Makers of panel-level chip packages move square panels between process stations that stand side by side with parallel openings. There is no floor space for a track. By hand, panels get chipped and dirty. They need a floor-standing cleanroom transfer robot that takes a panel from below, holds it by vacuum, carries it to another station and sets it down straight.

The robot works around the clock in clean air. Air from inside it may reach the room only through a filter. If power fails, nothing may sink and the panel must stay held. It must notice a missing, skewed or offset panel. This is a premium machine: accuracy and cleanliness come before price. The control cabinet is separate.

| Target or limit | Value |
|---|---|
| Yearly volume | 40 |
| Panel | 500 x 500 mm |
| Payload at the panel's centre | 10 kg |
| Panel centres in the stations | 1,100 mm ahead of the robot's turning centre, 300 mm to either side |
| Panel's underside, lowest position | at most 920 mm above the mounting face |
| Vertical travel | at least 350 mm |
| Free opening under a panel in its station | 480 mm wide, 25 mm high |
| Radius swept while turning with a panel | at most 600 mm |
| Lifting speed | at least 350 mm/s |
| Turning speed, arm drawn in | at least 250 degrees/s |
| Repeatability at the panel's centre | 0.25 mm |
| Plan of the standing part, without mating plugs | at most 500 x 500 mm |
| Mass | at most 140 kg |
| Supply | 200 V AC, 1,950 W of rated motor power in all |
| Vacuum | -53 kPa, 6 mm tube |
| Mounting frame | four M12 screws from below, 240 x 240 mm apart |

**Design reasoning**

## What the stations ask of the arm

A fork that always points away from the turning centre would enter a station 300 mm off the centre line at atan(300/1,100) = 15 degrees. A panel turned that far is 614 mm wide. So reach, sideways position and fork direction need separate control.

| Choice | Alternative | Why it loses |
|---|---|---|
| Shoulder, elbow and wrist each with a motor | One motor, links coupled by belts | The fork only points radially |
| Round tube rising through the column's top | Arm on a carriage outside a mast | Needs a slot longer than 350 mm to seal; the tube leaves a 1.5 mm ring gap |
| Flat motors inside the links | Housed servos like the shoulder's, upright | 152 mm with shaft, in links 70 and 55 mm deep: the panel rises from 828 to 1,007 mm, over the 920 limit |

The wrist carries the panel's centre 500 mm ahead, so the near edge clears the fork's root plates by 20 mm. The wrist must then reach √(600² + 300²) = 671 mm. With the elbow stopping 10 degrees short of straight, each link must exceed 337 mm. The swept radius, link plus the 105 mm elbow end, caps it at 495 mm. I take 400 mm.

## Force and torque on each axis

At full stretch the panel's centre is 1.3 m out. Eight pads, sealing on 15 mm circles, pull 8 x 177 mm² x 0.053 MPa = 75 N. With 98 N of weight and a friction of 0.5, the panel bears 86 N sideways, or 8.6 m/s². That sets the peak torques. The arm's own share is estimated.

| Axis | Needed | Motor through its gearing, before losses | Axis limit, rated / peak |
|---|---|---|---|
| Lift | 59 kg x 9.81 = 0.58 kN | 2.39 N m x 2 x 2π / 10 mm = 3.0 kN | 2.4 / 4.0 kN |
| Shoulder | 86 N x 1.3 m = 112 N m; about 190 with the arm | 1.91 x 2 x 50 = 191 N m | 76 / 216 N m |
| Elbow | 86 x 0.9 = 77; about 120 | 1.27 x 100 = 127 | 67 / 157 |
| Wrist | 86 x 0.5 = 43; about 55 | 0.64 x 100 = 64 | 40 / 82 |

The reducers set the rotary limits. They are hollow strain-wave units with their own cross-roller bearings. A planetary gear with 3 arcminutes of lash would cost 1.3 m x 0.00087 = 1.1 mm at the panel.

## Keeping a short carriage from tilting

The column's frame is 557 mm high: 400 mm of stroke, twice 9 mm of overtravel, and 139 mm for the carriage. The guide blocks are therefore only 78 mm apart. The payload tilts the shoulder with 98 N x 1.3 m = 127 N m, and the arm brings that to about 260. The ball nut sits 140 mm off centre and adds 0.58 kN x 0.14 m = 81. Four blocks share it: 340 / (2 x 0.078) = 2.2 kN each, and an estimated 3.8 kN in a brake stop. Friction under two M6 screws holds about 3.1 kN, so a 6 mm dowel pins each block.

The rails stand on steel spines, which grow with them. The right spine is dowelled; the left is tightened where the finished carriage puts it.

A 20 x 10 ball screw behind a 2:1 belt lifts the carriage. The motor has a brake. Urethane buffers lie beyond both ends of travel.

## A fork that fits under a panel

Each tine is 8 mm thick: a 6 mm aluminium core between 1 mm carbon skins. At 69 mm width its stiffness is about 6.0 x 10⁸ N mm². Solid aluminium gives 72,000 x 69 x 8³ / 12 = 2.1 x 10⁸, almost three times softer. Channels in the core carry vacuum and optical fibres.

Two sensors at equal distance show skew and a third shows presence. A fourth, on a side arm, serves the side edge. Its lenses lie 40 mm inside a centred panel's edge, and the station's opening leaves the arm only 23 mm on that side. Under a panel it therefore notices only large offsets, and only to one side. So a laser sensor in the column's top looks up, 214 mm below the lowest panel. It is screwed into the top flange from below, and a nut and thread-locker hold it. With the lift down, the drawn-in arm shifts the panel 141 mm sideways, until its side edge crosses the beam. The spot is 2 mm wide, and 2 ms of response at 50 mm/s add 0.1 mm, so offsets beyond about 2 mm show. Lengthwise, the two skew sensors time the near edge as the fork goes in.

## Stops, air and cables

At each rotary joint a hardened pin meets a steel slider between urethane springs. They take about 55 J at shoulder and wrist and 100 J at the elbow. The stretched, loaded arm has about 28 kg m²; at 330 degrees/s that is ½ x 28 x 5.76² = 464 J. The controller must stop that case. A safety-rated monitor in the cabinet must therefore keep each joint's speed within what its stop can take. The cabinet's stop circuit doesn't include it yet, and the robot doesn't ship without it. At full stretch it must hold the shoulder to √(2 x 55 / 28) = 1.98 rad/s, or 113 degrees/s, and cut the motor off before the stop is met: at its peak the motor would add 216 N m x 16 mm / 82 mm = 42 J. How quickly it trips is to be tested.

At 415 mm/s the sinking tube displaces π/4 x 0.212² x 0.415 = 0.0146 m³/s, or 53 m³/h. A fan draws out 75 m³/h through a HEPA filter, so air enters at the column's gaps.

The harness runs through a cable chain, up the tube and through the hollow reducers. Acetal sleeves of 29, 22 and 14 mm bore keep it off the fast shafts.

## Forty a year: cut from stock

No mould or casting pattern pays at this volume.

| Pieces | Material | Process and what it asks |
|---|---|---|
| Plates, links, yoke, carriage, motor housings | aluminium 6061-T6 | Milled; pockets have cutter radii, and a motor housing's seats are cut in one set-up |
| Tube, shoulder housing, rings, pulleys | aluminium 6061-T6 | Turned; belt grooves milled |
| Spines | mild steel S235, nickel-plated | Milled |
| Stop sliders | 42CrMo4, nickel-plated | Milled |
| Column panels, access plates | stainless steel 304 | Laser-cut; clinch nuts where the sheet is too thin to thread |
| Lids, guard, equipment plate | aluminium 5052 | Laser-cut |
| Tine cores | aluminium 7075-T6 | Routed on tape |
| Sleeves, pads, rest buttons | acetal for the sleeves, PEEK for the others | Turned or milled |

Motors and frameless kits, encoders, reducers, guides, ball screw, bearings, belts, carbon sheet, fan, filter, sensors and pneumatics are bought.

## Building and servicing it

The buffer posts and the right spine go up first, then the tube with its shoulder drive, then the left spine. Bracket, ball screw and lift motor follow, then posts, harness and top flange. Lower link, upper link and hand are stacked on top; the panels come last.

Eight screws free the shoulder drive from the tube. The harness parts at a connector in the lower link. The encoder battery comes out after four screws. A 4 mm pin through reamed holes sets each rotary joint's zero.

## Check against the brief

| Target | Verdict |
|---|---|
| 40 a year; price | Processes suit the volume; not costed |
| 10 kg | Axis peaks suffice; grip, continuous duty and the reducers' tilt ratings to be tested; the life of reducers, guides, ball screw and belts around the clock to be worked out |
| Station positions | Met: 1,238 mm ahead at 300 mm offset. At the right station the wrist uses 158 of its 170 degrees when drawn back level with the shoulder |
| Lowest panel | Met: 828 mm |
| Travel | Met: 400 mm |
| Opening | Met: 217 mm to the wider side, of 240; 16.4 mm deep, plus an estimated 2 mm of loaded sag |
| Swept radius | Met: 400 + 105 = 505 mm |
| Speeds | Lifting met by rating: 415 mm/s. Turning is rated at 330 degrees/s, but at 250 the shoulder stops' 55 J, with the motor cut off, allow a drawn-in arm of 2 x 55 / 4.36² = 5.8 kg m²; its inertia is to be checked |
| Repeatability | To be tested |
| Plan | Met: 413 x 436 mm, air filter included |
| Mass | About 120 kg; to be weighed |
| Motor power | Met exactly: 750 + 600 + 400 + 200 = 1,950 W, all from 200 V |
| Vacuum, mounting | Met: 6 mm inlet; four M12 threads at 240 x 240 mm |
| Missing, skewed or offset panel | To be tested on the makers' panels; sideways, offsets beyond about 2 mm should show |
| Clean air | Column by flow balance, if the filter, even when loaded, passes 75 m³/h at the fan's 250 Pa, which its data must show; the draught through the arm's narrow cable bores to be tested |
| Power failure | The brake holds the lift and a latching valve keeps the vacuum connected; to be tested. If the pump stops too, the panel loses its grip: the makers must say whether it runs on, or else a check valve and a reservoir must be added. With a broken lift belt the arm sinks: missed |

The weak spots stay open. The only brake acts through the lift belt, so that belt needs inspection and the carriage must be propped for work under the arm. If the belt breaks, the arm sinks. Against that the ball screw must still get a spring-applied brake of its own, and a rotation sensor, so that this brake also closes when a broken belt lets the screw turn without the motor. The load turns the screw with 0.58 kN x 10 mm / 2π = 0.92 N m, but between the bearings the nut's travel leaves less than 15 mm of it free at either end. The brake's place and torque, and how far the arm sinks before it closes, have to be worked out. The block spacing is short for the sake of a low panel. The mechanical stops don't cover the stretched arm at full speed. The side sensor can't reach a centred panel's edge inside the station's opening, so each panel spends time crossing the sensor in the column's top. The model still lacks the ball screw's own brake and rotation sensor.

design.py (build123d, millimetres) builds the pieces and their assembly, and ends with product, the parts list, where each made piece names the folder of its shop programs. Part 1 of 5:

FILE: design.py
"""Four-axis cleanroom robot for 500 x 500 mm panels: a lift column, two links and a vacuum fork."""

import math
from functools import cache

from build123d import *


def ring(radius, count, start=0, centre=(0, 0)):
    """Points evenly spaced on a circle."""
    return polar(radius, [start + 360 * k / count for k in range(count)], centre)


def polar(radius, angles, centre=(0, 0)):
    return [(centre[0] + radius * math.cos(math.radians(a)), centre[1] + radius * math.sin(math.radians(a))) for a in angles]


def both(points):
    """The points and their mirror images across the x axis."""
    return [(x, side * y) for x, y in points for side in ((1, -1) if y else (1,))]


def four(points, centre=(0, 0)):
    """The points and their mirror images across both axes."""
    return [(centre[0] + side * x, centre[1] + y) for x, y in both(points) for side in (1, -1)]


# ---------------------------------------------------------------- standard sizes
PITCH = {2: 0.4, 3: 0.5, 4: 0.7, 5: 0.8, 6: 1, 8: 1.25, 10: 1.5, 12: 1.75}
CLEARANCE = {2: 2.4, 3: 3.4, 4: 4.5, 5: 5.5, 6: 6.6, 8: 9, 10: 11}
CAP_HEAD = {2: 3.8, 3: 5.5, 4: 7, 5: 8.5, 6: 10, 8: 13, 10: 16}  # ISO 4762
COUNTERBORE = {4: (8, 4.5), 5: (9.5, 5.5), 6: (11, 6.5), 8: (14, 8.5), 10: (17.5, 10.5)}
FLAT_HEAD = {"ISO10642": 2.24, "ISO7046": 1.84}  # head diameter over thread diameter
CLINCH = {3: (4.2, 6.3, 1.5), 4: (5.4, 7.9, 2)}  # self-clinching nuts: shank, body and its height
CLINCH_SHANK = 0.9
WASHER = {4: (4.3, 9, 0.8), 5: (5.3, 10, 1)}  # ISO 7089
LEAD_IN, EDGE = 0.5, 0.3
DOWEL_SLIP = {4: 4.05, 6: 6.05, 12: 12.05}  # reamed holes in the piece that lifts off its dowels
PIN_SEAT = {10: 9.97, 12: 11.97}  # undersize reamers, for stop pins that must stay tight
PILOT_PLAY, LARGE_PILOT_PLAY = 0.04, 0.15  # comes off each spigot
SEAT_GRIP, JOURNAL_GRIP = 0.02, 0.01  # interference of bored seats, and of ground journals and m6 pins
SLIP, PLASTIC_PLAY = 0.02, 0.1  # play of sliding bearing rings and hubs, and of plastic pegs

# ---------------------------------------------------------------- axes and pose
LINK = 400
AXIS_X = -5
STROKE = 400
SHOULDER_ANGLE, ELBOW_ANGLE, WRIST_ANGLE = 153.5, -125.5, -116.9
SHOULDER_SWING, ELBOW_SWING, WRIST_SWING = 165, 170, 170  # to each side of the middle
STOP_MARGIN = 2  # degrees from the end of the shoulder's range to its hard stop
# Hard stops: a hardened pin meets the nose of a steel slider, which lies between urethane springs in a pocket of the link.
# They take 55 J in 16 mm at shoulder and wrist, and 100 J in 21 mm at the elbow
SHOULDER_PIN, ELBOW_PIN, WRIST_PIN = (82, 10, 24), (83, 12, 26), (60, 10, 18)  # radius, diameter, length
SLIDER = dict(section=(22, 22), nose=(12, 7), shift=5, spring=(20, 50), lanes=(0,), travel=16, bulge=0)
ELBOW_SLIDER = dict(section=(33, 18), nose=(12, 10), shift=0, spring=(16, 63), lanes=(-8.25, 8.25), travel=21, bulge=7)  # bulge: room beside the squeezed springs
SLIDER_L, SLIDER_PLAY, NOSE_H, STOP_PRELOAD, STOP_FLOOR, STOP_CORNER_R, PIN_GAP = 40, 0.2, 10, 0.5, 4, 3, 1
SHOULDER_POCKET, ELBOW_POCKET, WRIST_POCKET = Pos(73, 0), Pos(82.5, 0), Pos(61, 0) * Rot(0, 0, 180)
SHOULDER_PINS = polar(SHOULDER_PIN[0], [side * (180 - SHOULDER_SWING - STOP_MARGIN - math.degrees(math.asin((SHOULDER_PIN[1] + SLIDER["nose"][1]) / 2 / SHOULDER_PIN[0]))) for side in (1, -1)])
SHOULDER_GROOVE, WRIST_REBATE_D, STOP_GROOVE_DEPTH = (142, 176), 98, 5  # where the noses run
STOP_COVER, STOP_COVER_T, STOP_COVER_SCREWS, STOP_COVER_LUG = (26, 108), 3, four([(16, 33)]), 13
# A 4 mm pin through two reamed holes masters each joint in the middle of its range, and a gauge block on the flange the lift
SHOULDER_MASTER, ELBOW_MASTER, WRIST_MASTER, MASTER_D, MASTER_PASSAGE_D = 91, 76, 57, DOWEL_SLIP[4], 5.2
PANEL_CENTRE = 500

# ---------------------------------------------------------------- column
BASE_W, BASE_D, BASE_T, BASE_CLIP = 362, 370, 20, 26
FLOOR_Z = 2 * BASE_T
BASE_BOLTS = four([(168, 126)])
JACK_PITCH = 18.5
BASE_JACKS = [(x, y + side * JACK_PITCH) for x, y in BASE_BOLTS for side in (1, -1)]
MOUNTING_HOLES = four([(120, 120)])  # M12 from the machine's frame
TRENCH_X, TRENCH_W, TRENCH_DEPTH = -100, 44, 14
CROSS_TRENCH, TRENCH_END = (TRENCH_X - TRENCH_W / 2, 130, -168, -132), 165
SERVICE_HOLE_D = 78
FLANGE_W, FLANGE_D, FLANGE_T, FLANGE_CLIP = 413, 420, 17, 25.5
COLUMN_H = 557
FLANGE_Z = FLOOR_Z + COLUMN_H
FLANGE_BOLTS, FLANGE_BOLT_D, FLANGE_BOLT_SINK = four([(187.5, 156), (187.5, 0)]), 18, 12  # counterbores for M10
FLANGE_JACKS = [(x, y + side * JACK_PITCH) for x, y in FLANGE_BOLTS for side in (1, -1)]
TUBE_GAP = 1.5
# A laser sensor, flush in the flange, looks up at the panel's side edge: M18 x 1, then lengths of sensor and thread, and its nut
EDGE_SENSOR_AT, EDGE_SENSOR_D, EDGE_SENSOR_L, EDGE_SENSOR_THREAD, EDGE_SENSOR_NUT = (104, -155), 18, 60, 45, (24, 4)
FRAME_X, FRAME_T = 145, 16
POST_W, POST_Y = 44, 161
POST_END_HOLES = [(0, -10.5), (0, 10.5)]
POST_SCREWS = four([(FRAME_X, POST_Y + y) for _, y in POST_END_HOLES])
PANEL_T, PANEL_SCREW_Y, PANEL_SCREW_Z = 2, 165, (70, 274, 474)
PANEL_X, PANEL_Y = FRAME_X + FRAME_T / 2, POST_Y + POST_W / 2  # inner faces
PANEL_GAP = 0.5
REAR_T = 2.5  # the rear panel carries fan and filter
SPINE_W, RIB_Y, RIB_T, RIB_X = 116, 47, 22, 112
SPINE_SCREWS = both([(FRAME_X, 45), (FRAME_X, 0)])
RIB_SCREWS = both([(121, 45)])
SPINE_DOWELS = both([(FRAME_X, 22)])  # at both ends of the right spine: the left one is set to the carriage in its screws' play
FRAME_SCREWS = POST_SCREWS + SPINE_SCREWS + RIB_SCREWS + [(-x, y) for x, y in SPINE_SCREWS]
# Each pair of buffers takes 47 J in 8 mm, and the lift carries 35 J at top speed
BUFFER_D, BUFFER_H, BUFFER_STUD, BUFFER_GAP, OVERTRAVEL = 35, 25, 10, 1, 9
LOWER_BUFFERS, UPPER_BUFFERS = [(58, 50), (-58, 50)], [(80, -106), (-80, 106)]

# front of the column, as (x, z)
FRONT_SCREWS = [(-FRAME_X, PANEL_SCREW_Z[2]), (FRAME_X, PANEL_SCREW_Z[2]), (FRAME_X, PANEL_SCREW_Z[1])]
REAR_SCREWS = [(side * FRAME_X, z) for side in (1, -1) for z in PANEL_SCREW_Z]
DISPLAY_WINDOW = (60, 134, 453, 504)
SWITCH_AT, BLANK_AT, SWITCH_CUTOUT = (79, 481), (114, 481), 31  # the usual panel cut-out of a 30 mm pressure switch
DISPLAY_PLATE, DISPLAY_SCREW_Z, DISPLAY_LEG = (52, 440, 516), (450, 500), 32
UPPER_PLATE, UPPER_PLATE_CLIP, UPPER_OPENING = (57, 140, 250, 365), 6, (64, 133, 264, 350)
UPPER_PLATE_SCREWS = [(98.5, 357.5), (98.5, 256.5)]
DOOR_X, DOOR_Z = 58, 250  # the seam round the door in the panel's lower right corner
LOWER_OPENING, LOWER_PLATE = (62, 135, 51, 247), (46, 136.5, 44, DOOR_Z - PANEL_GAP)
LOWER_PLATE_SCREWS = [(53.5, 243.5), (53.5, 72)]
ACCESS_T = 1.5

# rear of the column, as (x, z)
CONNECTOR_X = -92
CONNECTOR_PLATE, CONNECTOR_OPENING = (CONNECTOR_X - 42, CONNECTOR_X + 42, 130, 340), (CONNECTOR_X - 33, CONNECTOR_X + 33, 146, 324)
CONNECTOR_PLATE_SCREWS = four([(30, 97)], (CONNECTOR_X, 235))
POWER_AT, SIGNAL_AT, RECEPTACLE_D, RECEPTACLE_HOLES = (CONNECTOR_X, 292), (CONNECTOR_X, 232), 41, 19.85  # MIL-DTL-5015, shell 28
RECEPTACLE_SCREWS = [p for at in (POWER_AT, SIGNAL_AT) for p in four([(RECEPTACLE_HOLES, RECEPTACLE_HOLES)], at)]
INLET_AT, EARTH_AT, INLET_D = (CONNECTOR_X + 13, 174), (CONNECTOR_X - 20, 158), 14
FAN_AT, FAN_SIZE, FAN_H, FAN_BORE = (82, 400), 92, 38, 88
FAN_HOLES = four([(41.25, 41.25)])  # standard 92 mm fan
AIR_FILTER_SIZE, AIR_FILTER_H, AIR_FILTER_HOLES = (110, 250), 40, four([(40, 133)])
FAN_SCREWS, AIR_FILTER_SCREWS = ([(FAN_AT[0] + x, FAN_AT[1] + z) for x, z in pattern] for pattern in (FAN_HOLES, AIR_FILTER_HOLES))

# equipment behind the access plates, as (x, z)
EQUIPMENT_PLATE, EQUIPMENT_T, EQUIPMENT_SCREW_Z = (12, PANEL_X, 60, 400), 3, (110, 380)
BOARD_T, SPACER_H = 1.6, 5
JUNCTION_AT, JUNCTION_SIZE, JUNCTION_HOLES = (90, 338), (80, 70), four([(35, 30)])
JUNCTION_SOCKET_X, JUNCTION_SOCKET_Y = 14, 13
BATTERY_AT, BATTERY_SIZE, BATTERY_HOLES = (98, 277), (58, 20), [(-12, 17), (12, 17)]  # box and lugs pass through the upper opening
VALVE_AT, VALVE_HOLES = (118, 130), [(-5.5, -12), (5.5, 12)]
FILTER_AT, FILTER_HOLES = (76, 150), [(-15, 0), (15, 0)]
TEE_AT, TEE_HOLES = (76, 92), [(-9, 9), (-9, -9)]
RUN_X, RUN_TIE_Z = 26, (140, 260)  # two cables and a hose rise here, tied to the plate

# cable chain, which stands on the front left post and hangs down to the carriage
CHAIN_INSIDE, CHAIN_OUTSIDE, CHAIN_PITCH, CHAIN_R, CHAIN_LINKS = (17, 38), (23, 49), 30.5, 48, 12
CHAIN_END_L, CHAIN_FLOOR, CHAIN_SCREW_Y, CHAIN_SCREW_DROP = 28, 3, (-12, 12), 10
HARNESS_Y, FIXED_END_Z, MOVING_END_Z = -156, 317, 117
FIXED_END_X = CHAIN_OUTSIDE[0] / 2 + FRAME_T / 2 - FRAME_X
MOVING_END_X = FIXED_END_X + 2 * CHAIN_R
ARCH_Z = (CHAIN_LINKS * CHAIN_PITCH - math.pi * CHAIN_R + FIXED_END_Z + MOVING_END_Z) / 2 + CHAIN_R  # at full lift the chain's back stays 13 under the flange
HARNESS_W, HARNESS_T, HARNESS_SCREW_OFFSETS = 36, 3, (18, 34)

# ---------------------------------------------------------------- lift
RAIL_W, RAIL_H, RAIL_L, RAIL_PITCH, RAIL_SEAT = 23, 18, 556, 60, 2  # size 25 profile rail, tapped from below
RAIL_X, RAIL_Z = FRAME_X - FRAME_T / 2 + RAIL_SEAT, FLOOR_Z + 0.5
RAIL_HOLES = [38 + RAIL_PITCH * k for k in range(9)]
BLOCK_W, BLOCK_L, GUIDE_H, BLOCK_HOLE_Y = 48, 60, 33, 17.5
CARRIAGE_Z, CARRIAGE_H = FLOOR_Z + OVERTRAVEL, COLUMN_H - STROKE - 2 * OVERTRAVEL
BLOCK_SCREW_SINK, BLOCK_SEAT, BLOCK_PLAY = 7.5, 2, 0.3  # the play takes up the blocks' width, 48 +-0.1
BLOCK_Z = (30.5, CARRIAGE_H - 30.5)  # above the carriage's underside
CHEEK_X, CHEEK_T, CHEEK_W = RAIL_X - GUIDE_H + BLOCK_SEAT, 20, 150
CHEEK_H = CARRIAGE_H - 0.5  # clear of the tube's rim, as the dowels set the deck's height
DECK_T, DECK_X, DECK_D, DECK_HOLE_D, EAR_R, BUFFER_EAR_D, SPIGOT_H = 30, CHEEK_X - CHEEK_T, 218, 100, 33, 40, 3
DECK_Z, EAR_T = CARRIAGE_Z + CARRIAGE_H - DECK_T, DECK_T + OVERTRAVEL - BUFFER_H - BUFFER_GAP
BUFFER_POST_H = DECK_Z - BUFFER_GAP - BUFFER_H - FLOOR_Z
DECK_SCREW_Y = 66
BLOCK_DOWEL_DEPTH, DECK_DOWEL_DEPTH, DECK_DOWEL_Y = 8, 10, 50  # dowels hold blocks and deck on the cheeks against the arm's tilt
WEB_T, WEB_H, WEB_NOTCH, WEB_SCREW_Z = 10, CARRIAGE_H - DECK_T - 0.5, (-50, 50, -20, 34), (18, 90)
TUBE_D, TUBE_BORE, TUBE_SEAT_D, TUBE_L, TUBE_Z = 212, 194, 195, 421, CARRIAGE_Z + CARRIAGE_H
TUBE_SCREWS = both(polar((TUBE_D + TUBE_SEAT_D) / 4, range(50, 131, 16)))
TUBE_TOP_SCREWS, TUBE_TOP_SCREW_DROP = [22.5 + 45 * k for k in range(8)], 12
SCREW_AT, SCREW_D, SCREW_LEAD, JOURNAL_D = (-10, 140), 20, 10, 15
NUT_D, NUT_SCREWS = 36, polar(23.5, (0, 45, 135, 180, 225, 315))  # DIN 69051 flange nut
NUT_SEAT_D = NUT_D + 1  # the nut finds its place on the screw, and is tightened last
LIFT_CENTRES, LIFT_TEETH = 101, (44, 22)
LIFT_MOTOR_AT = (SCREW_AT[0] + LIFT_CENTRES, SCREW_AT[1])
BRACKET_BOX, BRACKET_H, TUNNEL_X, TUNNEL_H = (-68, 134, 87, 180), 40, (-52, 118), 30
BRACKET_SCREWS = [(-60, 108), (-60, 172), (126, 120), (126, 160)]
BRACKET_DOWELS = [(x, SCREW_AT[1]) for x in (-60, 126)]
TOP_BEARING, TOP_BEARING_Z, TOP_RELIEF_D = (12, 28, 8), FLANGE_Z + 1, 22  # bearing 6001
TOP_SEAT_DEPTH = 10.5  # the outer ring floats, 1.5 short of the floor
THRUST_OD, THRUST_W, THRUST_Z, THRUST_BOSS_D = 32, 18, 80, 56
CAP_SCREWS, CAP_T, CAP_SPIGOT, CAP_GAP = ring(22, 4, 45), 5, 2, 0.4  # the gap lets the cap squeeze the outer rings
LIFT_PLATE_BOX, LIFT_PLATE_T = (34, 134, 87, 180), 10
LIFT_PLATE_SCREWS = [(43, 110), (43, 170), (75, 94), (122, 94)]
LIFT_PULLEY_Z, LOCKNUT_H, KEY_L = 53, 8, 10
TENSION_TRAVEL = 4

# 5GT belts and pulleys
TOOTH_PITCH, PITCH_LINE, GROOVE_W, GROOVE_DEPTH, BELT_BACK = 5, 0.57, 3.3, 2.2, 1.4
PULLEY_FLANGE_T, PULLEY_FLANGE_RISE = 2.5, 2.5
LOOSE_FLANGE_T, LOOSE_FLANGE_PLAY = 1.5, 0.05  # on upright shafts every pulley has a flange below, and one of each pair a second; the loose one is bonded on its spigot
WIDE_BELT, NARROW_BELT, WIDE_TEETH, NARROW_TEETH = 12, 9, 14, 10

# housed servo motors: flange, pilot, bolt circle, bolt, shaft, shaft length, body length
LIFT_MOTOR = (80, 70, 90, 6, 19, 35, 150)
SHOULDER_MOTOR = (60, 50, 70, 5, 14, 30, 122)

# hollow strain-wave units: case diameter and height, output diameter and height, input shaft diameter and length,
# bore, then radius, thread and count of the screws in case, output and input
SIZE_32 = dict(case=(142, 30), output=(110, 18), shaft=(45, 13), bore=36, fix=(66, 5, 12), out=(50, 5, 16), hub=(20.25, 3, 6))
SIZE_25 = dict(case=(110, 24), output=(85, 16), shaft=(38, 16), bore=29, fix=(51, 4, 12), out=(38.5, 4, 16), hub=(16.75, 3, 6))
SIZE_20 = dict(case=(90, 20), output=(70, 16), shaft=(30, 10), bore=21, fix=(42, 3, 12), out=(31, 3, 16), hub=(12.75, 3, 6))
SHOULDER_RATIO, ARM_RATIO = 50, 100

# ---------------------------------------------------------------- shoulder drive
HOUSING_Z, HOUSING_T, HOUSING_SKIRT = TUBE_Z + TUBE_L, 12, 24
SHOULDER_UNIT_Z = HOUSING_Z - SIZE_32["case"][1]
SHOULDER_CENTRES, SHOULDER_TEETH, SHOULDER_BELT_Z = 60.5, (40, 20), 556
MOTOR_PLATE_Z, MOTOR_PLATE_T, MOTOR_PLATE_R = 540, 8, 94
MOTOR_POSTS, MOTOR_POST_D = polar(84, (45, 135, 225, 315)), 12
MOTOR_POST_H = HOUSING_Z - HOUSING_SKIRT - MOTOR_PLATE_Z - MOTOR_PLATE_T

# ---------------------------------------------------------------- lower link
LOWER_Z, LOWER_H, LOWER_R, LOWER_END_R, EDGE_BREAK = 624, 70, 113, 105, 1
LID_T, LID_INSET, LID_END = 2, 4, 116
LOWER_LID_SCREWS = both([(110, 95), (110, 0), (28, 100), (-71, 71)])
LOWER_WALL, LOWER_FLOOR, BULKHEAD = 19, 12, (100, 130)
LOWER_DECK, LOWER_SKIN, LOWER_SKIN_END = 14, 4, 265
PASSAGE_X, PASSAGE_W, PASSAGE_H = 96, 48, 48
SHELF_X, SHELF_BORE, SHELF_H = 48, 112, STOP_FLOOR + SLIDER["section"][1]  # holds the shoulder's stop
COVER_INSET, COVER_LAP = 6, 9
LOWER_COVER_SCREWS = both([(125, 62), (200, 96), (300, 94), (400, 92), (465, 65), (492, 0)])
RING_D, RING_T, RING_SPIGOT_D, RING_SPIGOT_H, RING_RECESS = 208, 10, 130, 4, 3
RING_Z, RING_SCREWS = LOWER_Z + LOWER_H, ring(96, 12)
ELBOW_UNIT_Z = RING_Z + RING_RECESS - SIZE_25["case"][1]
ELBOW_CENTRES, ARM_TEETH = 155, 36
GUARD_SCREWS, GUARD_DROP, GUARD_RIM = four([(65, 38)]), 40, 7
GUARD_Z = RING_Z - LOWER_DECK - GUARD_DROP - LID_T

# flat motor of elbow and wrist
FLAT_D, FLAT_H, FLAT_FLOOR, FLAT_BOSS_D, FLAT_BOSS_H = 86, 30, 3, 30, 28
WELL_D = FLAT_D + 4  # room to tension the belt
FLAT_LEAD_D, FLAT_LEAD_Z, FLAT_LEAD_ANGLES = 6.5, 6.5, (105, 125)  # bushed holes into the room under the stator, for its lead and the encoder's
LEAD_RELIEF_W, LEAD_RELIEF_PAST = 18, 5  # the stator's ledge is cut away over both holes, and so many degrees past them
STATOR_D, STATOR_BORE, STATOR_Z, STATOR_H = 76, 50, 10, {"elbow": 20, "wrist": 15}
BELL_D, BELL_BORE, BELL_Z, BELL_TOP = 38, 32, 7, 31
EARS, EAR_Z, EAR_H, EAR_D, PAD_D = polar(51, (60, 180, 300)), 9, 5, 13, 20
SPINDLE_D, SPINDLE_BEARING, SPINDLE_BEARING_Z, SPINDLE_SHOULDER_D = 12, (12, 24, 6), (4, 18), 20.5
SPINDLE_SEAT_D, SPINDLE_COLLAR_D, SHIM_H, WAVE_GAP = SPINDLE_BEARING[1] + SLIP, 14.5, 5, 1
CIRCLIP_T, CIRCLIP_GROOVE = 1.2, (25.2, 1.3)  # DIN 472 for a 24 mm bore
WAVE_T, WAVE_FREE = 0.4, 1.9  # strip and free height of the bearings' wave washer
ENCODER_D, ENCODER_H, ENCODER_SCALE_D, ENCODER_SCREWS = 48, 3.5, 43, ring(20, 3)  # comes out through the stator's bore
FLAT_TEETH_Z = BELL_TOP + PULLEY_FLANGE_T
ELBOW_MOTOR_Z = RING_Z - LOWER_DECK + EAR_Z
ELBOW_BELT_Z = ELBOW_MOTOR_Z - FLAT_TEETH_Z - NARROW_TEETH

# ---------------------------------------------------------------- upper link
BOSS_Z, BOSS_H, UPPER_R, UPPER_END_R, UPPER_STRAIGHT = 711, 22, 90, 65, 103
UPPER_Z, UPPER_H = BOSS_Z + BOSS_H, 55
BOSS_FLOOR, BOSS_POCKET_D, BOSS_SPIGOT_D = 11, 88, 100
BOSS_SCREWS, BOSS_DOWEL = both(polar(66, (35, 75, 115, 155))), (60, 0)
UPPER_WALL, UPPER_DECK, UPPER_SKIN, UPPER_DECK_END, LUG_R = 8, 14, 7, 74, 7
WELL_FLOOR = 4  # under the wrist motor
UPPER_LID_SCREWS = both([(-70, 37), (18, 78), (121, 76), (224, 68), (322, 60)])
UPPER_LID_END = 346
UPPER_SPAN_WALL, UPPER_SPAN_X = 19, UPPER_LID_SCREWS[2][0]  # thicker walls carry the hand, from the lid's second lugs on
WRIST_CENTRES = 275
WRIST_MOTOR_Z = UPPER_Z + UPPER_DECK - EAR_Z
WRIST_BELT_Z = WRIST_MOTOR_Z + FLAT_TEETH_Z
WRIST_RING_Z = WRIST_UNIT_Z = UPPER_Z + UPPER_H
WRIST_RING_D, WRIST_RING_H, WRIST_SPIGOT_D, WRIST_SPIGOT_H, WRIST_NECK_W = 126, 16, 100, 5, 76
WRIST_RING_SCREWS, WRIST_RING_GRIP = both(polar(55, (24, 72, 120))), 5
WRIST_LUG_D, WRIST_LID_GAP = 3 * WRIST_PIN[1], 0.5  # round the stop pin, under the yoke

# ---------------------------------------------------------------- hand: x runs along the tines
YOKE_Z, YOKE_H, HAND_Y, HAND_FRONT, HAND_CORNER, HAND_CROWN = 806, 26, 164, 101, -18, -70
YOKE_TOP = YOKE_Z + YOKE_H
ARM_END, ARM_Y, ARM_FILLET, SEAT_X, SEAT_H = 158, 87, 14, 103, 12
HOOD_H, HOOD_WALL, HOOD_CORNER_R = 65, 3, 8.5
HOOD_POST, HOOD_SCREW_H, POST_SCREW_SINK = 12, 17, 8
HOOD_PLAY, HOOD_LEAD_IN = 0.3, 2
HOOD_SIDE_POSTS = both([(5, HAND_Y - HOOD_WALL - HOOD_PLAY - HOOD_POST / 2)])
HOOD_FRONT_POSTS = both([(HAND_FRONT - HOOD_WALL - HOOD_POST / 2, HAND_Y - HOOD_WALL - HOOD_CORNER_R)])
HOOD_MIDDLE_POSTS = both([(78, 61)])
TINE_T, TINE_ROOT, TINE_TIP, TINE_Y, TINE_NARROW_Y, TINE_TAPER, TINE_CLIP = 8, SEAT_X + 0.5, 758, 95, 116, (363, 433), 6
TINE_Z, SKIN_T = YOKE_Z + SEAT_H, 1
ROOT_PLATE_T, ROOT_PLATE_END = 6, 230
ROOT_SCREWS, ROOT_DOWELS = [(x, y) for x in (111, 138) for y in (105, 154)], [(124.5, 105), (124.5, 154)]
BRACE_SCREWS, BRACE_WASHER = [(x, y) for x in (175, 218) for y in (102, 157)], (3.2, 9, 0.8)  # from below, into blind threads
PAD_Y, PAD_PITCH = 148, 142
PADS = [(309 + PAD_PITCH * k, PAD_Y) for k in range(4)]
PAD_SCREW_R, PAD_SCREW_ANGLE = 15, 200
PAD_LIP, PAD_SUPPORT, PAD_RISE, PAD_SINK = (18, 21), (9, 13.2), 2, SKIN_T  # two rims, as bore and outside
PAD_SUPPORT_DROP, PAD_GROOVE_DEPTH, PAD_HOLE_D, PAD_TAB_W, PAD_TAB_T = 0.2, 1.6, 3, 6.5, 1.6
PAD_SEAL, PAD_CUP, PAD_NICKS, PAD_NICK_D = (13, 2), (6, 2.4), [(8.5, 0), (-8.5, 0)], 2.4
PAD_STEM, PAD_SOCKET, PAD_RING = (11.2, 2.5), (13.6, 2.7), (11, 1.5)  # diameter and length under the pad's seat
BUTTONS, BUTTON_D = [(270, 101), (270, 158), (521, 122), (521, 158), (735, 122)], 6.5
BUTTON_PEG, BUTTON_PEG_L = 5, 4.5
SKEW_SENSOR, PRESENCE_SENSOR, SENSOR_POCKET = (399, 130), (322.5, 116), (41, 11.5, 4.5)
SENSOR_SIZE, SENSOR_HOLES, SENSOR_SHIFT = (19, 10, 4), [(-4, 0), (3, 0)], 9
PORT, CHANNEL_W, CHANNEL_H, FIBRE_GROOVE_W, FIBRE_GROOVE_H = (124.5, 138), 4, 2.5, 3, 3
CHANNEL, PAD_FEED_D = [PORT, (165, PORT[1]), (190, PAD_Y), PADS[-1]], 5.5
FITTING_X, DRILLING_D, PLUG_DEPTH, PORT_RING, FIBRE_SLOT = 84, 6.8, 11.5, (6, 1.5), (62, SEAT_X + 6, 111, 133)
BRACKET_X, BRACKET_FOOT_Y, BRACKET_FOOT_H, BRACKET_T = (55, 80), (-159, -143), 14, 7
BRACKET_CHANNEL, SIDE_GROOVE_DEPTH = (6, 10), 4
SIDE_ARM_Y, SIDE_ARM_Z, SIDE_ARM_T, SIDE_ARM_KNEE = (-186, -165), 812, 8, 100
SIDE_HEAD, SIDE_HEAD_CLIP = (278, 306, -217), 3
SIDE_ARM_SCREWS = four([(7, 5)], (sum(BRACKET_X) / 2, sum(SIDE_ARM_Y) / 2))
BRACKET_FOOT_SCREWS = [(x, sum(BRACKET_FOOT_Y) / 2) for x in (60, 75)]
SIDE_SENSOR = (292, -203)
AMPLIFIERS, AMPLIFIER_HOLES = [(12, -130), (12, -116), (12, -102), (12, 116)], [(-33, 0), (33, 0)]
HAND_BOARD_AT, HAND_BOARD_SIZE, HAND_BOARD_HOLES = (3, -72), (70, 40), four([(30, 15)])
HAND_EARTH_AT = (-30, 60)
HAND_TEE_AT, HAND_INLET_Y, HAND_SOCKET_Y, HAND_SOCKET_PITCH = (90, 0), 11, -10, 12

# the frames in which the links lie
SHOULDER = Pos(AXIS_X, 0)
DRIVE = SHOULDER * Rot(0, 0, 90)
LOWER = SHOULDER * Rot(0, 0, SHOULDER_ANGLE)
ELBOW = LOWER * Pos(LINK, 0)
UPPER = ELBOW * Rot(0, 0, ELBOW_ANGLE)
WRIST = UPPER * Pos(LINK, 0)
HAND = WRIST * Rot(0, 0, WRIST_ANGLE)
FLIP, TURN = Rot(180, 0, 0), Rot(0, 0, 180)
ELBOW_MOTOR = ELBOW * Pos(-ELBOW_CENTRES, 0, ELBOW_MOTOR_Z) * FLIP
WRIST_MOTOR = WRIST * Pos(-WRIST_CENTRES, 0, WRIST_MOTOR_Z)
FLAT_MOTORS = (ELBOW_MOTOR, WRIST_MOTOR)
SIDES = (Pos(), TURN)
ON_BASE = (Align.CENTER, Align.CENTER, Align.MIN)


# ---------------------------------------------------------------- places, holes and outlines
def shifted(points, by):
    return [(x + by[0], y + by[1]) for x, y in points]


def above(z, points, frame=Pos()):
    """Places on a face that looks up."""
    return [frame * Pos(x, y, z) for x, y in points]


def below(z, points, frame=Pos()):
    """Places on a face that looks down."""
    return [frame * Pos(x, y, z) * FLIP for x, y in points]


def facing(way, points, frame=Pos()):
    """Places on a face that looks along way."""
    return [frame * Plane(p, z_dir=way).location for p in points]


def front(y):
    """The frame of an upright plate whose sizes are (x, z): it starts at y and grows toward the front."""
    return Pos(0, y, 0) * Rot(90, 0, 0)


def half_section(points, lead_in=0):
    """The outline (radius, height), listed anticlockwise, on the XZ plane, with its outside corners chamfered."""
    corners = []
    for a, b, c in zip([points[-1], *points], points, [*points[1:], points[0]]):
        into, out = Vector(b) - Vector(a), Vector(c) - Vector(b)
        size = min(lead_in, into.length / 3, out.length / 3)
        if size and b[0] and into.normalized().cross(out.normalized()).Z > 0.99:
            corners += [Vector(b) - into.normalized() * size, Vector(b) + out.normalized() * size]
        else:
            corners.append(Vector(b))
    return Plane.XZ * Face(Wire.make_polygon(corners))


def ring_section(bore, outside, height):
    return [(bore / 2, 0), (outside / 2, 0), (outside / 2, height), (bore / 2, height)]


def turned(points, lead_in=LEAD_IN, mode=Mode.ADD):
    revolve(half_section(points, lead_in), Axis.Z, mode=mode)


def holes(places, *steps):
    """Cuts a hole at each place; steps are its (diameter, depth) corners from the mouth down."""
    wall = [(d / 2, -depth) for d, depth in steps]
    outline = [(0, 0), *wall] + ([(0, wall[-1][1])] if wall[-1][0] else [])
    with Locations(*places):
        add(Solid.revolve(half_section(outline), 360, Axis.Z), mode=Mode.SUBTRACT)


def drilled(places, d, depth):
    holes(places, (d, 0), (d, depth))


def blind(places, d, depth):
    """A hole that ends in the point of a 140 degree drill."""
    holes(places, (d, 0), (d, depth), (0, depth + d / 2 * math.tan(math.radians(20))))


def tapped(places, d, depth):
    """A blind thread, with its tap drill two pitches deeper."""
    core, floor = d - PITCH[d], depth + 2 * PITCH[d]
    holes(places, (d, 0), (d, depth), (core, depth), (core, floor), (0, floor + core / 2 * math.tan(math.radians(20))))


def counterbored(places, d, through, sink=None):
    wide, sink = COUNTERBORE[d][0], sink or COUNTERBORE[d][1]
    holes(places, (wide, 0), (wide, sink), (CLEARANCE[d], sink), (CLEARANCE[d], through))


def countersunk(places, d, through, standard="ISO10642"):
    wide = FLAT_HEAD[standard] * d
    holes(places, (wide, 0), (CLEARANCE[d], (wide - CLEARANCE[d]) / 2), (CLEARANCE[d], through))


def bored(places, d, depth):
    """A seat with its lead-in."""
    holes(places, (d + 2 * LEAD_IN, 0), (d, LEAD_IN), (d, depth))


def box_outline(x0, x1, y0, y1, radius=0, clip=0):
    with BuildSketch() as outline:
        with Locations(((x0 + x1) / 2, (y0 + y1) / 2)):
            Rectangle(x1 - x0, y1 - y0)
        if radius:
            fillet(outline.vertices(), radius)
        if clip:
            chamfer(outline.vertices(), clip)
    return outline.sketch


def centred(size, at=(0, 0)):
    return at[0] - size[0] / 2, at[0] + size[0] / 2, at[1] - size[1] / 2, at[1] + size[1] / 2


def polygon(points):
    face = Face(Wire.make_polygon(points))
    return face if face.normal_at().Z > 0 else Face(Wire.make_polygon(points[::-1]))


def discs(points, d):
    with BuildSketch() as outline:
        with Locations(*points):
            Circle(d / 2)
    return outline.sketch


def slots(points, width, travel, angle=0):
    with BuildSketch() as outline:
        with Locations(*points):
            SlotCenterToCenter(travel, width, rotation=angle)
    return outline.sketch


def track(points, width):
    """The outline of a groove that follows the points."""
    with BuildSketch() as outline:
        for a, b in zip(points, points[1:]):
            SlotCenterPoint((Vector(a) + Vector(b)) / 2, b, width)
    return outline.sketch


def rounded(outline, radius):
    """A pocket's outline with the corners that a cutter of that radius leaves."""
    face = outline.faces()[0]
    rim = face.outer_wire().offset_2d(-radius).offset_2d(radius)
    return Face(rim, face.inner_wires())


def raise_from(z, outline, height):
    extrude(Pos(0, 0, z) * outline, height, dir=(0, 0, 1))


def cut_from(z, outline, height):
    extrude(Pos(0, 0, z) * outline, height, dir=(0, 0, 1), mode=Mode.SUBTRACT)


def inner_corners(outline):
    """The vertices at which a sketch's outline turns inward."""
    face = outline.sketch.faces()[0]
    return [v for v in outline.vertices() if sum(face.is_inside(p) for p in ring(0.2, 36, 5, (v.X, v.Y))) > 19]


def break_edges(part, *heights):
    chamfer([e for e in part.edges() if any(abs(e.bounding_box().min.Z - z) + e.bounding_box().size.Z < 0.001 for z in heights)], EDGE_BREAK)


def stop_pocket(slider, at):
    """The pocket of a stop's slider and springs in a link, with a slot through its floor for the nose; its room to bulge lies beyond the slider's travel."""
    (width, height), (nose_w, nose_t) = slider["section"], slider["nose"]
    end = SLIDER_L / 2 + slider["spring"][1] - STOP_PRELOAD
    with BuildSketch() as plan:
        Rectangle(width, 2 * end)
        if slider["bulge"]:
            for side in (1, -1):
                add(sided_box(-width / 2 - slider["bulge"], width / 2, SLIDER_L / 2 + slider["travel"], end, side))
        fillet(plan.vertices(), STOP_CORNER_R)
    cut_from(STOP_FLOOR, at * plan.sketch, height)
    cut_from(0, at * box_outline(*centred((nose_w, nose_t + 2 * (slider["travel"] + STOP_CORNER_R)), (slider["shift"], 0)), radius=STOP_CORNER_R), STOP_FLOOR)


def screw_circle(unit, which):
    radius, _, count = unit[which]
    return ring(radius, count, 180 / count)


# ---------------------------------------------------------------- column
@cache
def make_sub_plate():
    with BuildPart() as part:
        raise_from(0, box_outline(*centred((BASE_W, BASE_D)), clip=BASE_CLIP), BASE_T)
        break_edges(part, BASE_T)
        drilled(above(BASE_T, BASE_BOLTS), 10, BASE_T)
        drilled(above(BASE_T, MOUNTING_HOLES), 12, BASE_T)
    return part.part


@cache
def make_base_plate():
    with BuildSketch() as trenches:
        add(box_outline(TRENCH_X - TRENCH_W / 2, TRENCH_X + TRENCH_W / 2, CROSS_TRENCH[2], TRENCH_END))
        add(box_outline(*CROSS_TRENCH))
        fillet(trenches.vertices(), 12)
    with BuildPart() as part:
        raise_from(0, box_outline(*centred((BASE_W, BASE_D)), clip=BASE_CLIP), BASE_T)
        break_edges(part, BASE_T)
        cut_from(BASE_T - TRENCH_DEPTH, trenches.sketch, TRENCH_DEPTH)
        drilled(above(BASE_T, [SCREW_AT]), SERVICE_HOLE_D, BASE_T)
        counterbored(above(BASE_T, BASE_BOLTS), 10, BASE_T)
        bored(above(BASE_T, BASE_JACKS), 10, BASE_T)
        counterbored(below(0, FRAME_SCREWS + LOWER_BUFFERS), 8, BASE_T)
        tapped(above(BASE_T, BRACKET_SCREWS), 6, 14)
        blind(above(BASE_T, SPINE_DOWELS + BRACKET_DOWELS), 6, 10)
    return part.part


@cache
def make_top_flange():
    with BuildPart() as part:
        raise_from(0, box_outline(*centred((FLANGE_W, FLANGE_D)), clip=FLANGE_CLIP), FLANGE_T)
        break_edges(part, FLANGE_T)
        drilled(above(FLANGE_T, [(AXIS_X, 0)]), TUBE_D + 2 * TUBE_GAP, FLANGE_T)
        drilled(above(FLANGE_T, FLANGE_BOLTS), CLEARANCE[10], FLANGE_T)
        drilled(above(FLANGE_T, FLANGE_BOLTS), FLANGE_BOLT_D, FLANGE_BOLT_SINK)
        bored(above(FLANGE_T, FLANGE_JACKS), 12, FLANGE_T)
        counterbored(above(FLANGE_T, FRAME_SCREWS), 8, FLANGE_T)
        bored(below(0, [SCREW_AT]), TOP_BEARING[1] + SLIP, TOP_SEAT_DEPTH)
        drilled(below(0, [SCREW_AT]), TOP_RELIEF_D, TOP_SEAT_DEPTH + 2)
        tapped(below(0, UPPER_BUFFERS), 8, BUFFER_STUD + 1)
        drilled(above(FLANGE_T, [EDGE_SENSOR_AT]), EDGE_SENSOR_D, FLANGE_T)  # threaded M18 x 1
        blind(below(0, SPINE_DOWELS), 6, 10)
    return part.part


BUFFER_POST = ring_section(0, BUFFER_D, BUFFER_POST_H)


@cache
def make_buffer_post():
    """Stands inside the carriage, and holds a lower buffer under the deck."""
    with BuildPart() as part:
        turned(BUFFER_POST)
        tapped(above(BUFFER_POST_H, [(0, 0)]) + below(0, [(0, 0)]), 8, 16)
    return part.part


def end_threads(points):
    tapped(above(COLUMN_H, points) + below(0, points), 8, 16)


@cache
def make_corner_post():
    """Its +y edge is the outer one. All four have the holes for every bracket."""
    crossing = [(PANEL_SCREW_Y, z) for z in (*PANEL_SCREW_Z, *DISPLAY_SCREW_Z)] + [(y - HARNESS_Y, FIXED_END_Z - CHAIN_SCREW_DROP) for y in CHAIN_SCREW_Y]
    with BuildPart() as part:
        Box(FRAME_T, POST_W, COLUMN_H, align=ON_BASE)
        end_threads(POST_END_HOLES)
        drilled(facing((1, 0, 0), [(FRAME_T / 2, y - POST_Y, z - FLOOR_Z) for y, z in crossing]), 4, FRAME_T)
        tapped(facing((0, 1, 0), [(0, POST_W / 2, z - FLOOR_Z) for z in PANEL_SCREW_Z]), 4, 9)
        tapped(facing((0, -1, 0), [(0, -POST_W / 2, z - FLOOR_Z) for z in EQUIPMENT_SCREW_Z]), 4, 9)
    return part.part


def spine(ribbed):
    """Carries a rail in a groove on its -x face."""
    here = (-FRAME_X, 0)
    with BuildPart() as part:
        Box(FRAME_T, SPINE_W, COLUMN_H, align=ON_BASE)
        if ribbed:
            for side in (1, -1):
                raise_from(0, box_outline(RIB_X - FRAME_X, 0, side * RIB_Y - RIB_T / 2, side * RIB_Y + RIB_T / 2), COLUMN_H)
            blind(below(0, shifted(SPINE_DOWELS, here)) + above(COLUMN_H, shifted(SPINE_DOWELS, here)), DOWEL_SLIP[6], 12)
        cut_from(0, box_outline(-FRAME_T / 2, RAIL_X - FRAME_X, -RAIL_W / 2 - 0.05, RAIL_W / 2 + 0.05), COLUMN_H)
        end_threads(shifted(SPINE_SCREWS + RIB_SCREWS * ribbed, here))
        counterbored(facing((1, 0, 0), [(FRAME_T / 2, 0, RAIL_Z - FLOOR_Z + z) for z in RAIL_HOLES]), 6, FRAME_T)
    return part.part


@cache
def make_left_spine():
    return spine(False)


@cache
def make_right_spine():
    return spine(True)


def column_panel(half_width, thickness=PANEL_T):
    raise_from(0, box_outline(-half_width, half_width, FLOOR_Z + PANEL_GAP, FLANGE_Z - PANEL_GAP), thickness)


@cache
def make_front_panel():
    with BuildPart() as part:
        column_panel(PANEL_X + PANEL_T)
        cut_from(0, box_outline(*DISPLAY_WINDOW, radius=1.5), PANEL_T)
        cut_from(0, box_outline(*UPPER_OPENING, radius=5), PANEL_T)
        cut_from(0, box_outline(DOOR_X, 2 * PANEL_X, 0, DOOR_Z), PANEL_T)
        drilled(above(PANEL_T, FRONT_SCREWS + LOWER_PLATE_SCREWS), CLEARANCE[4], PANEL_T)
        drilled(above(PANEL_T, UPPER_PLATE_SCREWS), CLINCH[3][0], PANEL_T)
    return part.part


@cache
def make_side_panel():
    with BuildPart() as part:
        column_panel(PANEL_Y - PANEL_GAP)
        drilled(above(PANEL_T, [(side * PANEL_SCREW_Y, z) for side in (1, -1) for z in PANEL_SCREW_Z]), CLEARANCE[4], PANEL_T)
    return part.part


@cache
def make_rear_panel():
    with BuildPart() as part:
        column_panel(PANEL_X + PANEL_T, REAR_T)
        cut_from(0, box_outline(*CONNECTOR_OPENING, radius=5), REAR_T)
        drilled(above(REAR_T, REAR_SCREWS), CLEARANCE[4], REAR_T)
        drilled(above(REAR_T, [FAN_AT]), FAN_BORE, REAR_T)
        drilled(above(REAR_T, CONNECTOR_PLATE_SCREWS + FAN_SCREWS + AIR_FILTER_SCREWS), CLINCH[4][0], REAR_T)
    return part.part


@cache
def make_upper_access_plate():
    with BuildPart() as part:
        raise_from(0, box_outline(*UPPER_PLATE), ACCESS_T)
        chamfer(part.edges().filter_by(Axis.Z).group_by(Axis.Y)[-1], UPPER_PLATE_CLIP)
        drilled(above(ACCESS_T, UPPER_PLATE_SCREWS), CLEARANCE[3], ACCESS_T)
    return part.part


@cache
def make_access_frame():
    """The door's face, flush in the front panel's corner. Unscrewed, the door swings out, slides to the right and comes off."""
    with BuildPart() as part:
        raise_from(0, box_outline(DOOR_X + PANEL_GAP, PANEL_X + PANEL_T, FLOOR_Z + PANEL_GAP, DOOR_Z - PANEL_GAP), PANEL_T)
        cut_from(0, box_outline(*LOWER_OPENING, radius=5), PANEL_T)
    return part.part


@cache
def make_lower_access_plate():
    """Welded behind its frame; its left edge is the tongue that is screwed behind the front panel."""
    with BuildPart() as part:
        raise_from(0, box_outline(*LOWER_PLATE, radius=2), PANEL_T)
        drilled(above(PANEL_T, LOWER_PLATE_SCREWS), CLINCH[4][0], PANEL_T)
    return part.part


@cache
def make_connector_plate():
    with BuildPart() as part:
        raise_from(0, box_outline(*CONNECTOR_PLATE, radius=3), PANEL_T)
        drilled(above(PANEL_T, [POWER_AT, SIGNAL_AT]), RECEPTACLE_D + 0.5, PANEL_T)
        drilled(above(PANEL_T, [INLET_AT]), INLET_D + 0.4, PANEL_T)
        drilled(above(PANEL_T, CONNECTOR_PLATE_SCREWS + [EARTH_AT]), CLEARANCE[4], PANEL_T)
        drilled(above(PANEL_T, RECEPTACLE_SCREWS), CLINCH[3][0], PANEL_T)
    return part.part


EQUIPMENT_HOLES = {name: shifted(pattern, at) for name, pattern, at in (
    ("board", JUNCTION_HOLES, JUNCTION_AT), ("battery", BATTERY_HOLES, BATTERY_AT), ("valve", VALVE_HOLES, VALVE_AT),
    ("filter", FILTER_HOLES, FILTER_AT), ("tee", TEE_HOLES, TEE_AT))}


@cache
def make_equipment_plate():
    with BuildPart() as part:
        raise_from(0, box_outline(*EQUIPMENT_PLATE, radius=3), EQUIPMENT_T)
        drilled(above(EQUIPMENT_T, [(FRAME_X, z) for z in EQUIPMENT_SCREW_Z]), CLEARANCE[4], EQUIPMENT_T)
        drilled(above(EQUIPMENT_T, sum(EQUIPMENT_HOLES.values(), [])), 3, EQUIPMENT_T)
    return part.part


def angle_section(length, leg, t):
    """A bent sheet on the XZ plane: the heel at the origin, the long side along x, the leg along z, inside radius t."""
    with BuildSketch() as section:
        add(polygon([(0, 0), (length, 0), (length, t), (t, t), (t, leg), (0, leg)]))
        fillet(section.vertices().sort_by_distance((t, t, 0))[0], t)
        fillet(section.vertices().sort_by_distance((0, 0, 0))[0], 2 * t)
    return Plane.XZ * section.sketch


DISPLAY_HEEL = FRAME_X - FRAME_T / 2


@cache
def make_display_bracket():
    """x runs from the post toward the column's middle, y upward, z inward."""
    edge, bottom, top = DISPLAY_PLATE
    with BuildPart() as part:
        extrude(Pos(0, bottom) * angle_section(DISPLAY_HEEL - edge, DISPLAY_LEG, PANEL_T), top - bottom, dir=(0, 1, 0))
        for x, z in (SWITCH_AT, BLANK_AT):
            cut_from(0, box_outline(*centred((SWITCH_CUTOUT, SWITCH_CUTOUT), (DISPLAY_HEEL - x, z))), PANEL_T)
        drilled(facing((-1, 0, 0), [(0, z, PANEL_Y - PANEL_SCREW_Y) for z in DISPLAY_SCREW_Z]), CLEARANCE[4], PANEL_T)
    return part.part


@cache
def make_blank_window():
    with BuildPart() as part:
        raise_from(0, box_outline(*centred((SWITCH_CUTOUT + 3, SWITCH_CUTOUT + 12)), radius=1), PANEL_T)
    return part.part


MOVING_REACH, MOVING_HEEL_X, MOVING_BRACKET_Z = -HARNESS_Y - CHEEK_W / 2 - WEB_T, MOVING_END_X + CHAIN_OUTSIDE[0] / 2, MOVING_END_Z - CHAIN_SCREW_DROP
MOVING_BRACKET_NUTS = [(MOVING_REACH + y, 0) for y in CHAIN_SCREW_Y]
MOVING_BRACKET_SCREWS = [(MOVING_HEEL_X + x, MOVING_BRACKET_Z - CARRIAGE_Z) for x in HARNESS_SCREW_OFFSETS]


@cache
def make_moving_harness_bracket():
    """Stands out from the carriage's front web, and carries the cable chain's moving end."""
    with BuildPart() as part:
        extrude(angle_section(MOVING_REACH + CHAIN_OUTSIDE[1] / 2, HARNESS_SCREW_OFFSETS[1] + 8, HARNESS_T), HARNESS_W / 2, dir=(0, 1, 0), both=True)
        drilled(above(HARNESS_T, MOVING_BRACKET_NUTS), CLINCH[4][0], HARNESS_T)
        drilled(facing((-1, 0, 0), [(0, 0, z) for z in HARNESS_SCREW_OFFSETS]), CLEARANCE[4], HARNESS_T)
    return part.part


def circuit_board(size, mounting):
    with BuildPart() as part:
        raise_from(0, box_outline(*centred(size)), BOARD_T)
        drilled(above(BOARD_T, mounting), 3.2, BOARD_T)
    return part.part


@cache
def make_junction_board():
    return circuit_board(JUNCTION_SIZE, JUNCTION_HOLES)


@cache
def make_hand_board():
    return circuit_board(HAND_BOARD_SIZE, HAND_BOARD_HOLES)


# ---------------------------------------------------------------- pulleys
def tip_radius(teeth):
    return round(teeth * TOOTH_PITCH / (2 * math.pi) - PITCH_LINE, 2)


def flange_radius(teeth):
    return round(tip_radius(teeth) + PULLEY_FLANGE_RISE)


def cut_teeth(teeth, z, width):
    with BuildSketch() as grooves:
        with PolarLocations(tip_radius(teeth) - GROOVE_DEPTH + GROOVE_W / 2 + 0.75, teeth):
            SlotCenterToCenter(1.5, GROOVE_W)
    cut_from(z, grooves.sketch, width)


def spigot_radius(teeth):
    """The largest half millimetre inside the grooves."""
    return math.floor(2 * (tip_radius(teeth) - GROOVE_DEPTH)) / 2

def toothed_rim(teeth, width, z=0, spigot=0):
    """The outside of a pulley's half section from z up: flange, teeth, and a spigot of that height for a second flange."""
    low, high = z + PULLEY_FLANGE_T, z + PULLEY_FLANGE_T + width
    rim = [(flange_radius(teeth), z), (flange_radius(teeth), low), (tip_radius(teeth), low), (tip_radius(teeth), high)]
    return rim + [(spigot_radius(teeth), high), (spigot_radius(teeth), high + spigot)] * bool(spigot)


def cut_keyway(bore, width, depth, z0, z1):
    """DIN 6885 keyway of a hub, toward +x."""
    cut_from(z0, box_outline(0, bore / 2 + depth, -width / 2, width / 2), z1 - z0)


WIDE_TOP, NARROW_TOP = PULLEY_FLANGE_T + WIDE_TEETH, PULLEY_FLANGE_T + NARROW_TEETH
KEYWAYS = {14: (5, 2.3), 15: (5, 2.3), 19: (6, 2.8)}  # DIN 6885: shaft, then key width and depth in the hub
MOTOR_HUB_H, SET_SCREW_Z = 9, -3
SCREW_PULLEY = [(JOURNAL_D / 2, 0), *toothed_rim(LIFT_TEETH[0], WIDE_TEETH), (JOURNAL_D / 2, WIDE_TOP)]


def motor_pulley_section(teeth, bore, hub_d, spigot):
    return [(bore / 2, -MOTOR_HUB_H), (hub_d / 2, -MOTOR_HUB_H), (hub_d / 2, 0), *toothed_rim(teeth, WIDE_TEETH, 0, spigot), (bore / 2, WIDE_TOP + spigot)]


def motor_pulley(teeth, bore, hub_d, spigot):
    """Keyed to the motor's shaft, and held by a set screw opposite the key."""
    with BuildPart() as part:
        turned(motor_pulley_section(teeth, bore, hub_d, spigot), EDGE)
        cut_teeth(teeth, PULLEY_FLANGE_T, WIDE_TEETH)
        cut_keyway(bore, *KEYWAYS[bore], -MOTOR_HUB_H, WIDE_TOP + spigot)
        drilled(facing((-1, 0, 0), [(-hub_d / 2, 0, SET_SCREW_Z)]), 4, hub_d / 2)
    return part.part


LIFT_MOTOR_PULLEY, SHOULDER_MOTOR_PULLEY = (LIFT_TEETH[1], LIFT_MOTOR[4], 32, LOOSE_FLANGE_T), (SHOULDER_TEETH[1], SHOULDER_MOTOR[4], 28, 0)


@cache
def make_lift_motor_pulley():
    return motor_pulley(*LIFT_MOTOR_PULLEY)


@cache
def make_shoulder_motor_pulley():
    return motor_pulley(*SHOULDER_MOTOR_PULLEY)


@cache
def make_screw_pulley():
    with BuildPart() as part:
        turned(SCREW_PULLEY, EDGE)
        cut_teeth(LIFT_TEETH[0], PULLEY_FLANGE_T, WIDE_TEETH)
        cut_keyway(JOURNAL_D, *KEYWAYS[JOURNAL_D], 0, WIDE_TOP)
    return part.part


PULLEY_WEB, HUB_HOLE_D, WEB_OVERHANG = 4, 3.2, 1.25  # the web reaches past the shaft's bore, to leave its screw holes a wall
# pulleys on the strain-wave units' input shafts: how far the shaft's end lies from the flange's outer face
SHOULDER_PULLEY_Z, ELBOW_PULLEY_Z, WRIST_PULLEY_Z = SHOULDER_BELT_Z + WIDE_TOP, ELBOW_BELT_Z - PULLEY_FLANGE_T, WRIST_BELT_Z + NARROW_TOP
SHOULDER_SEAT = SHOULDER_PULLEY_Z - SHOULDER_UNIT_Z + SIZE_32["shaft"][1]
ELBOW_SEAT = ELBOW_UNIT_Z - SIZE_25["shaft"][1] - ELBOW_PULLEY_Z
WRIST_SEAT = WRIST_PULLEY_Z - WRIST_UNIT_Z + SIZE_20["shaft"][1]


def hanging_pulley_section(unit, teeth, width, seat):
    """The shaft enters on the flange's side, the screws' heads lie in a recess on the other."""
    shaft, bore, recess, top = unit["shaft"][0] / 2, unit["bore"] / 2 - WEB_OVERHANG, unit["hub"][0] + 3.5, PULLEY_FLANGE_T + width + LOOSE_FLANGE_T
    return [(shaft, 0), *toothed_rim(teeth, width, 0, LOOSE_FLANGE_T), (recess, top), (recess, seat + PULLEY_WEB), (bore, seat + PULLEY_WEB), (bore, seat), (shaft, seat)]


def elbow_pulley_section():
    """The shaft enters a short hub beyond the teeth, so that the flange carries the belt from below."""
    shaft, bore, recess, hub = SIZE_25["shaft"][0] / 2, SIZE_25["bore"] / 2 - WEB_OVERHANG, SIZE_25["hub"][0] + 3.5, 22.5
    return [(recess, 0), *toothed_rim(ARM_TEETH, NARROW_TEETH), (hub, NARROW_TOP), (hub, ELBOW_SEAT + 3), (shaft, ELBOW_SEAT + 3), (shaft, ELBOW_SEAT),
            (bore, ELBOW_SEAT), (bore, ELBOW_SEAT - PULLEY_WEB), (recess, ELBOW_SEAT - PULLEY_WEB)]


SHOULDER_PULLEY = hanging_pulley_section(SIZE_32, SHOULDER_TEETH[0], WIDE_TEETH, SHOULDER_SEAT)
WRIST_PULLEY = hanging_pulley_section(SIZE_20, ARM_TEETH, NARROW_TEETH, WRIST_SEAT)
ELBOW_PULLEY = elbow_pulley_section()


def input_pulley(section, unit, teeth, width, web_top):
    with BuildPart() as part:
        turned(section, EDGE)
        cut_teeth(teeth, PULLEY_FLANGE_T, width)
        drilled(above(web_top, screw_circle(unit, "hub")), HUB_HOLE_D, PULLEY_WEB)
    return part.part


@cache
def make_shoulder_pulley():
    return input_pulley(SHOULDER_PULLEY, SIZE_32, SHOULDER_TEETH[0], WIDE_TEETH, SHOULDER_SEAT + PULLEY_WEB)


@cache
def make_elbow_pulley():
    return input_pulley(ELBOW_PULLEY, SIZE_25, ARM_TEETH, NARROW_TEETH, ELBOW_SEAT)


@cache
def make_wrist_pulley():
    return input_pulley(WRIST_PULLEY, SIZE_20, ARM_TEETH, NARROW_TEETH, WRIST_SEAT + PULLEY_WEB)


# ---------------------------------------------------------------- lift drive and carriage
CAP_Z = THRUST_Z + THRUST_W + CAP_SPIGOT
THRUST_BOSS_TOP = CAP_Z - CAP_GAP
BEARING_CAP = [(11, 0), (27, 0), (27, CAP_T), (THRUST_OD / 2 - 0.1, CAP_T), (THRUST_OD / 2 - 0.1, CAP_T + CAP_SPIGOT), (13.5, CAP_T + CAP_SPIGOT), (13.5, CAP_T), (11, CAP_T)]
SCREW_SPACER_H = THRUST_Z - LIFT_PULLEY_Z - WIDE_TEETH
SCREW_SPACER = ring_section(JOURNAL_D + 0.1, 20, SCREW_SPACER_H)


@cache
def make_lift_bracket():
    """A bridge over the lift belt: it seats the ball screw's thrust bearings and carries the motor plate."""
    top = THRUST_BOSS_TOP - FLOOR_Z
    with BuildPart() as part:
        raise_from(0, box_outline(*BRACKET_BOX, radius=3), BRACKET_H)
        raise_from(BRACKET_H, discs([SCREW_AT], THRUST_BOSS_D), top - BRACKET_H)
        cut_from(0, box_outline(*TUNNEL_X, *BRACKET_BOX[2:]), TUNNEL_H)
        bored(above(top, [SCREW_AT]), THRUST_OD - SEAT_GRIP, THRUST_BOSS_TOP - THRUST_Z)
        drilled(above(top, [SCREW_AT]), THRUST_OD - 5, top - TUNNEL_H)
        cut_from(TUNNEL_H, slots([LIFT_MOTOR_AT], 44, TENSION_TRAVEL), BRACKET_H - TUNNEL_H)
        tapped(above(top, shifted(CAP_SCREWS, SCREW_AT)), 4, 9)
        counterbored(above(BRACKET_H, BRACKET_SCREWS), 6, BRACKET_H)
        blind(below(0, BRACKET_DOWELS), DOWEL_SLIP[6], 12)
        drilled(above(BRACKET_H, LIFT_PLATE_SCREWS[:3]), 5, BRACKET_H - TUNNEL_H)
        tapped(above(BRACKET_H, LIFT_PLATE_SCREWS[3:]), 5, 13)
    return part.part


@cache
def make_bearing_cap():
    with BuildPart() as part:
        turned(BEARING_CAP, EDGE)
        drilled(above(CAP_T, CAP_SCREWS), CLEARANCE[4], CAP_T)
    return part.part


@cache
def make_screw_spacer():
    with BuildPart() as part:
        turned(SCREW_SPACER, EDGE)
    return part.part


def motor_bolts(motor, at):
    return ring(motor[2] / 2, 4, 45, at)


@cache
def make_lift_motor_plate():
    """Slides on its slots to tension the belt."""
    with BuildPart() as part:
        raise_from(0, box_outline(*LIFT_PLATE_BOX, radius=3), LIFT_PLATE_T)
        bored(above(LIFT_PLATE_T, [LIFT_MOTOR_AT]), LIFT_MOTOR[1], LIFT_PLATE_T)  # pilot of an 80 mm servo flange
        drilled(above(LIFT_PLATE_T, motor_bolts(LIFT_MOTOR, LIFT_MOTOR_AT)), LIFT_MOTOR[3], LIFT_PLATE_T)
        cut_from(0, slots(LIFT_PLATE_SCREWS, CLEARANCE[5], TENSION_TRAVEL), LIFT_PLATE_T)
    return part.part
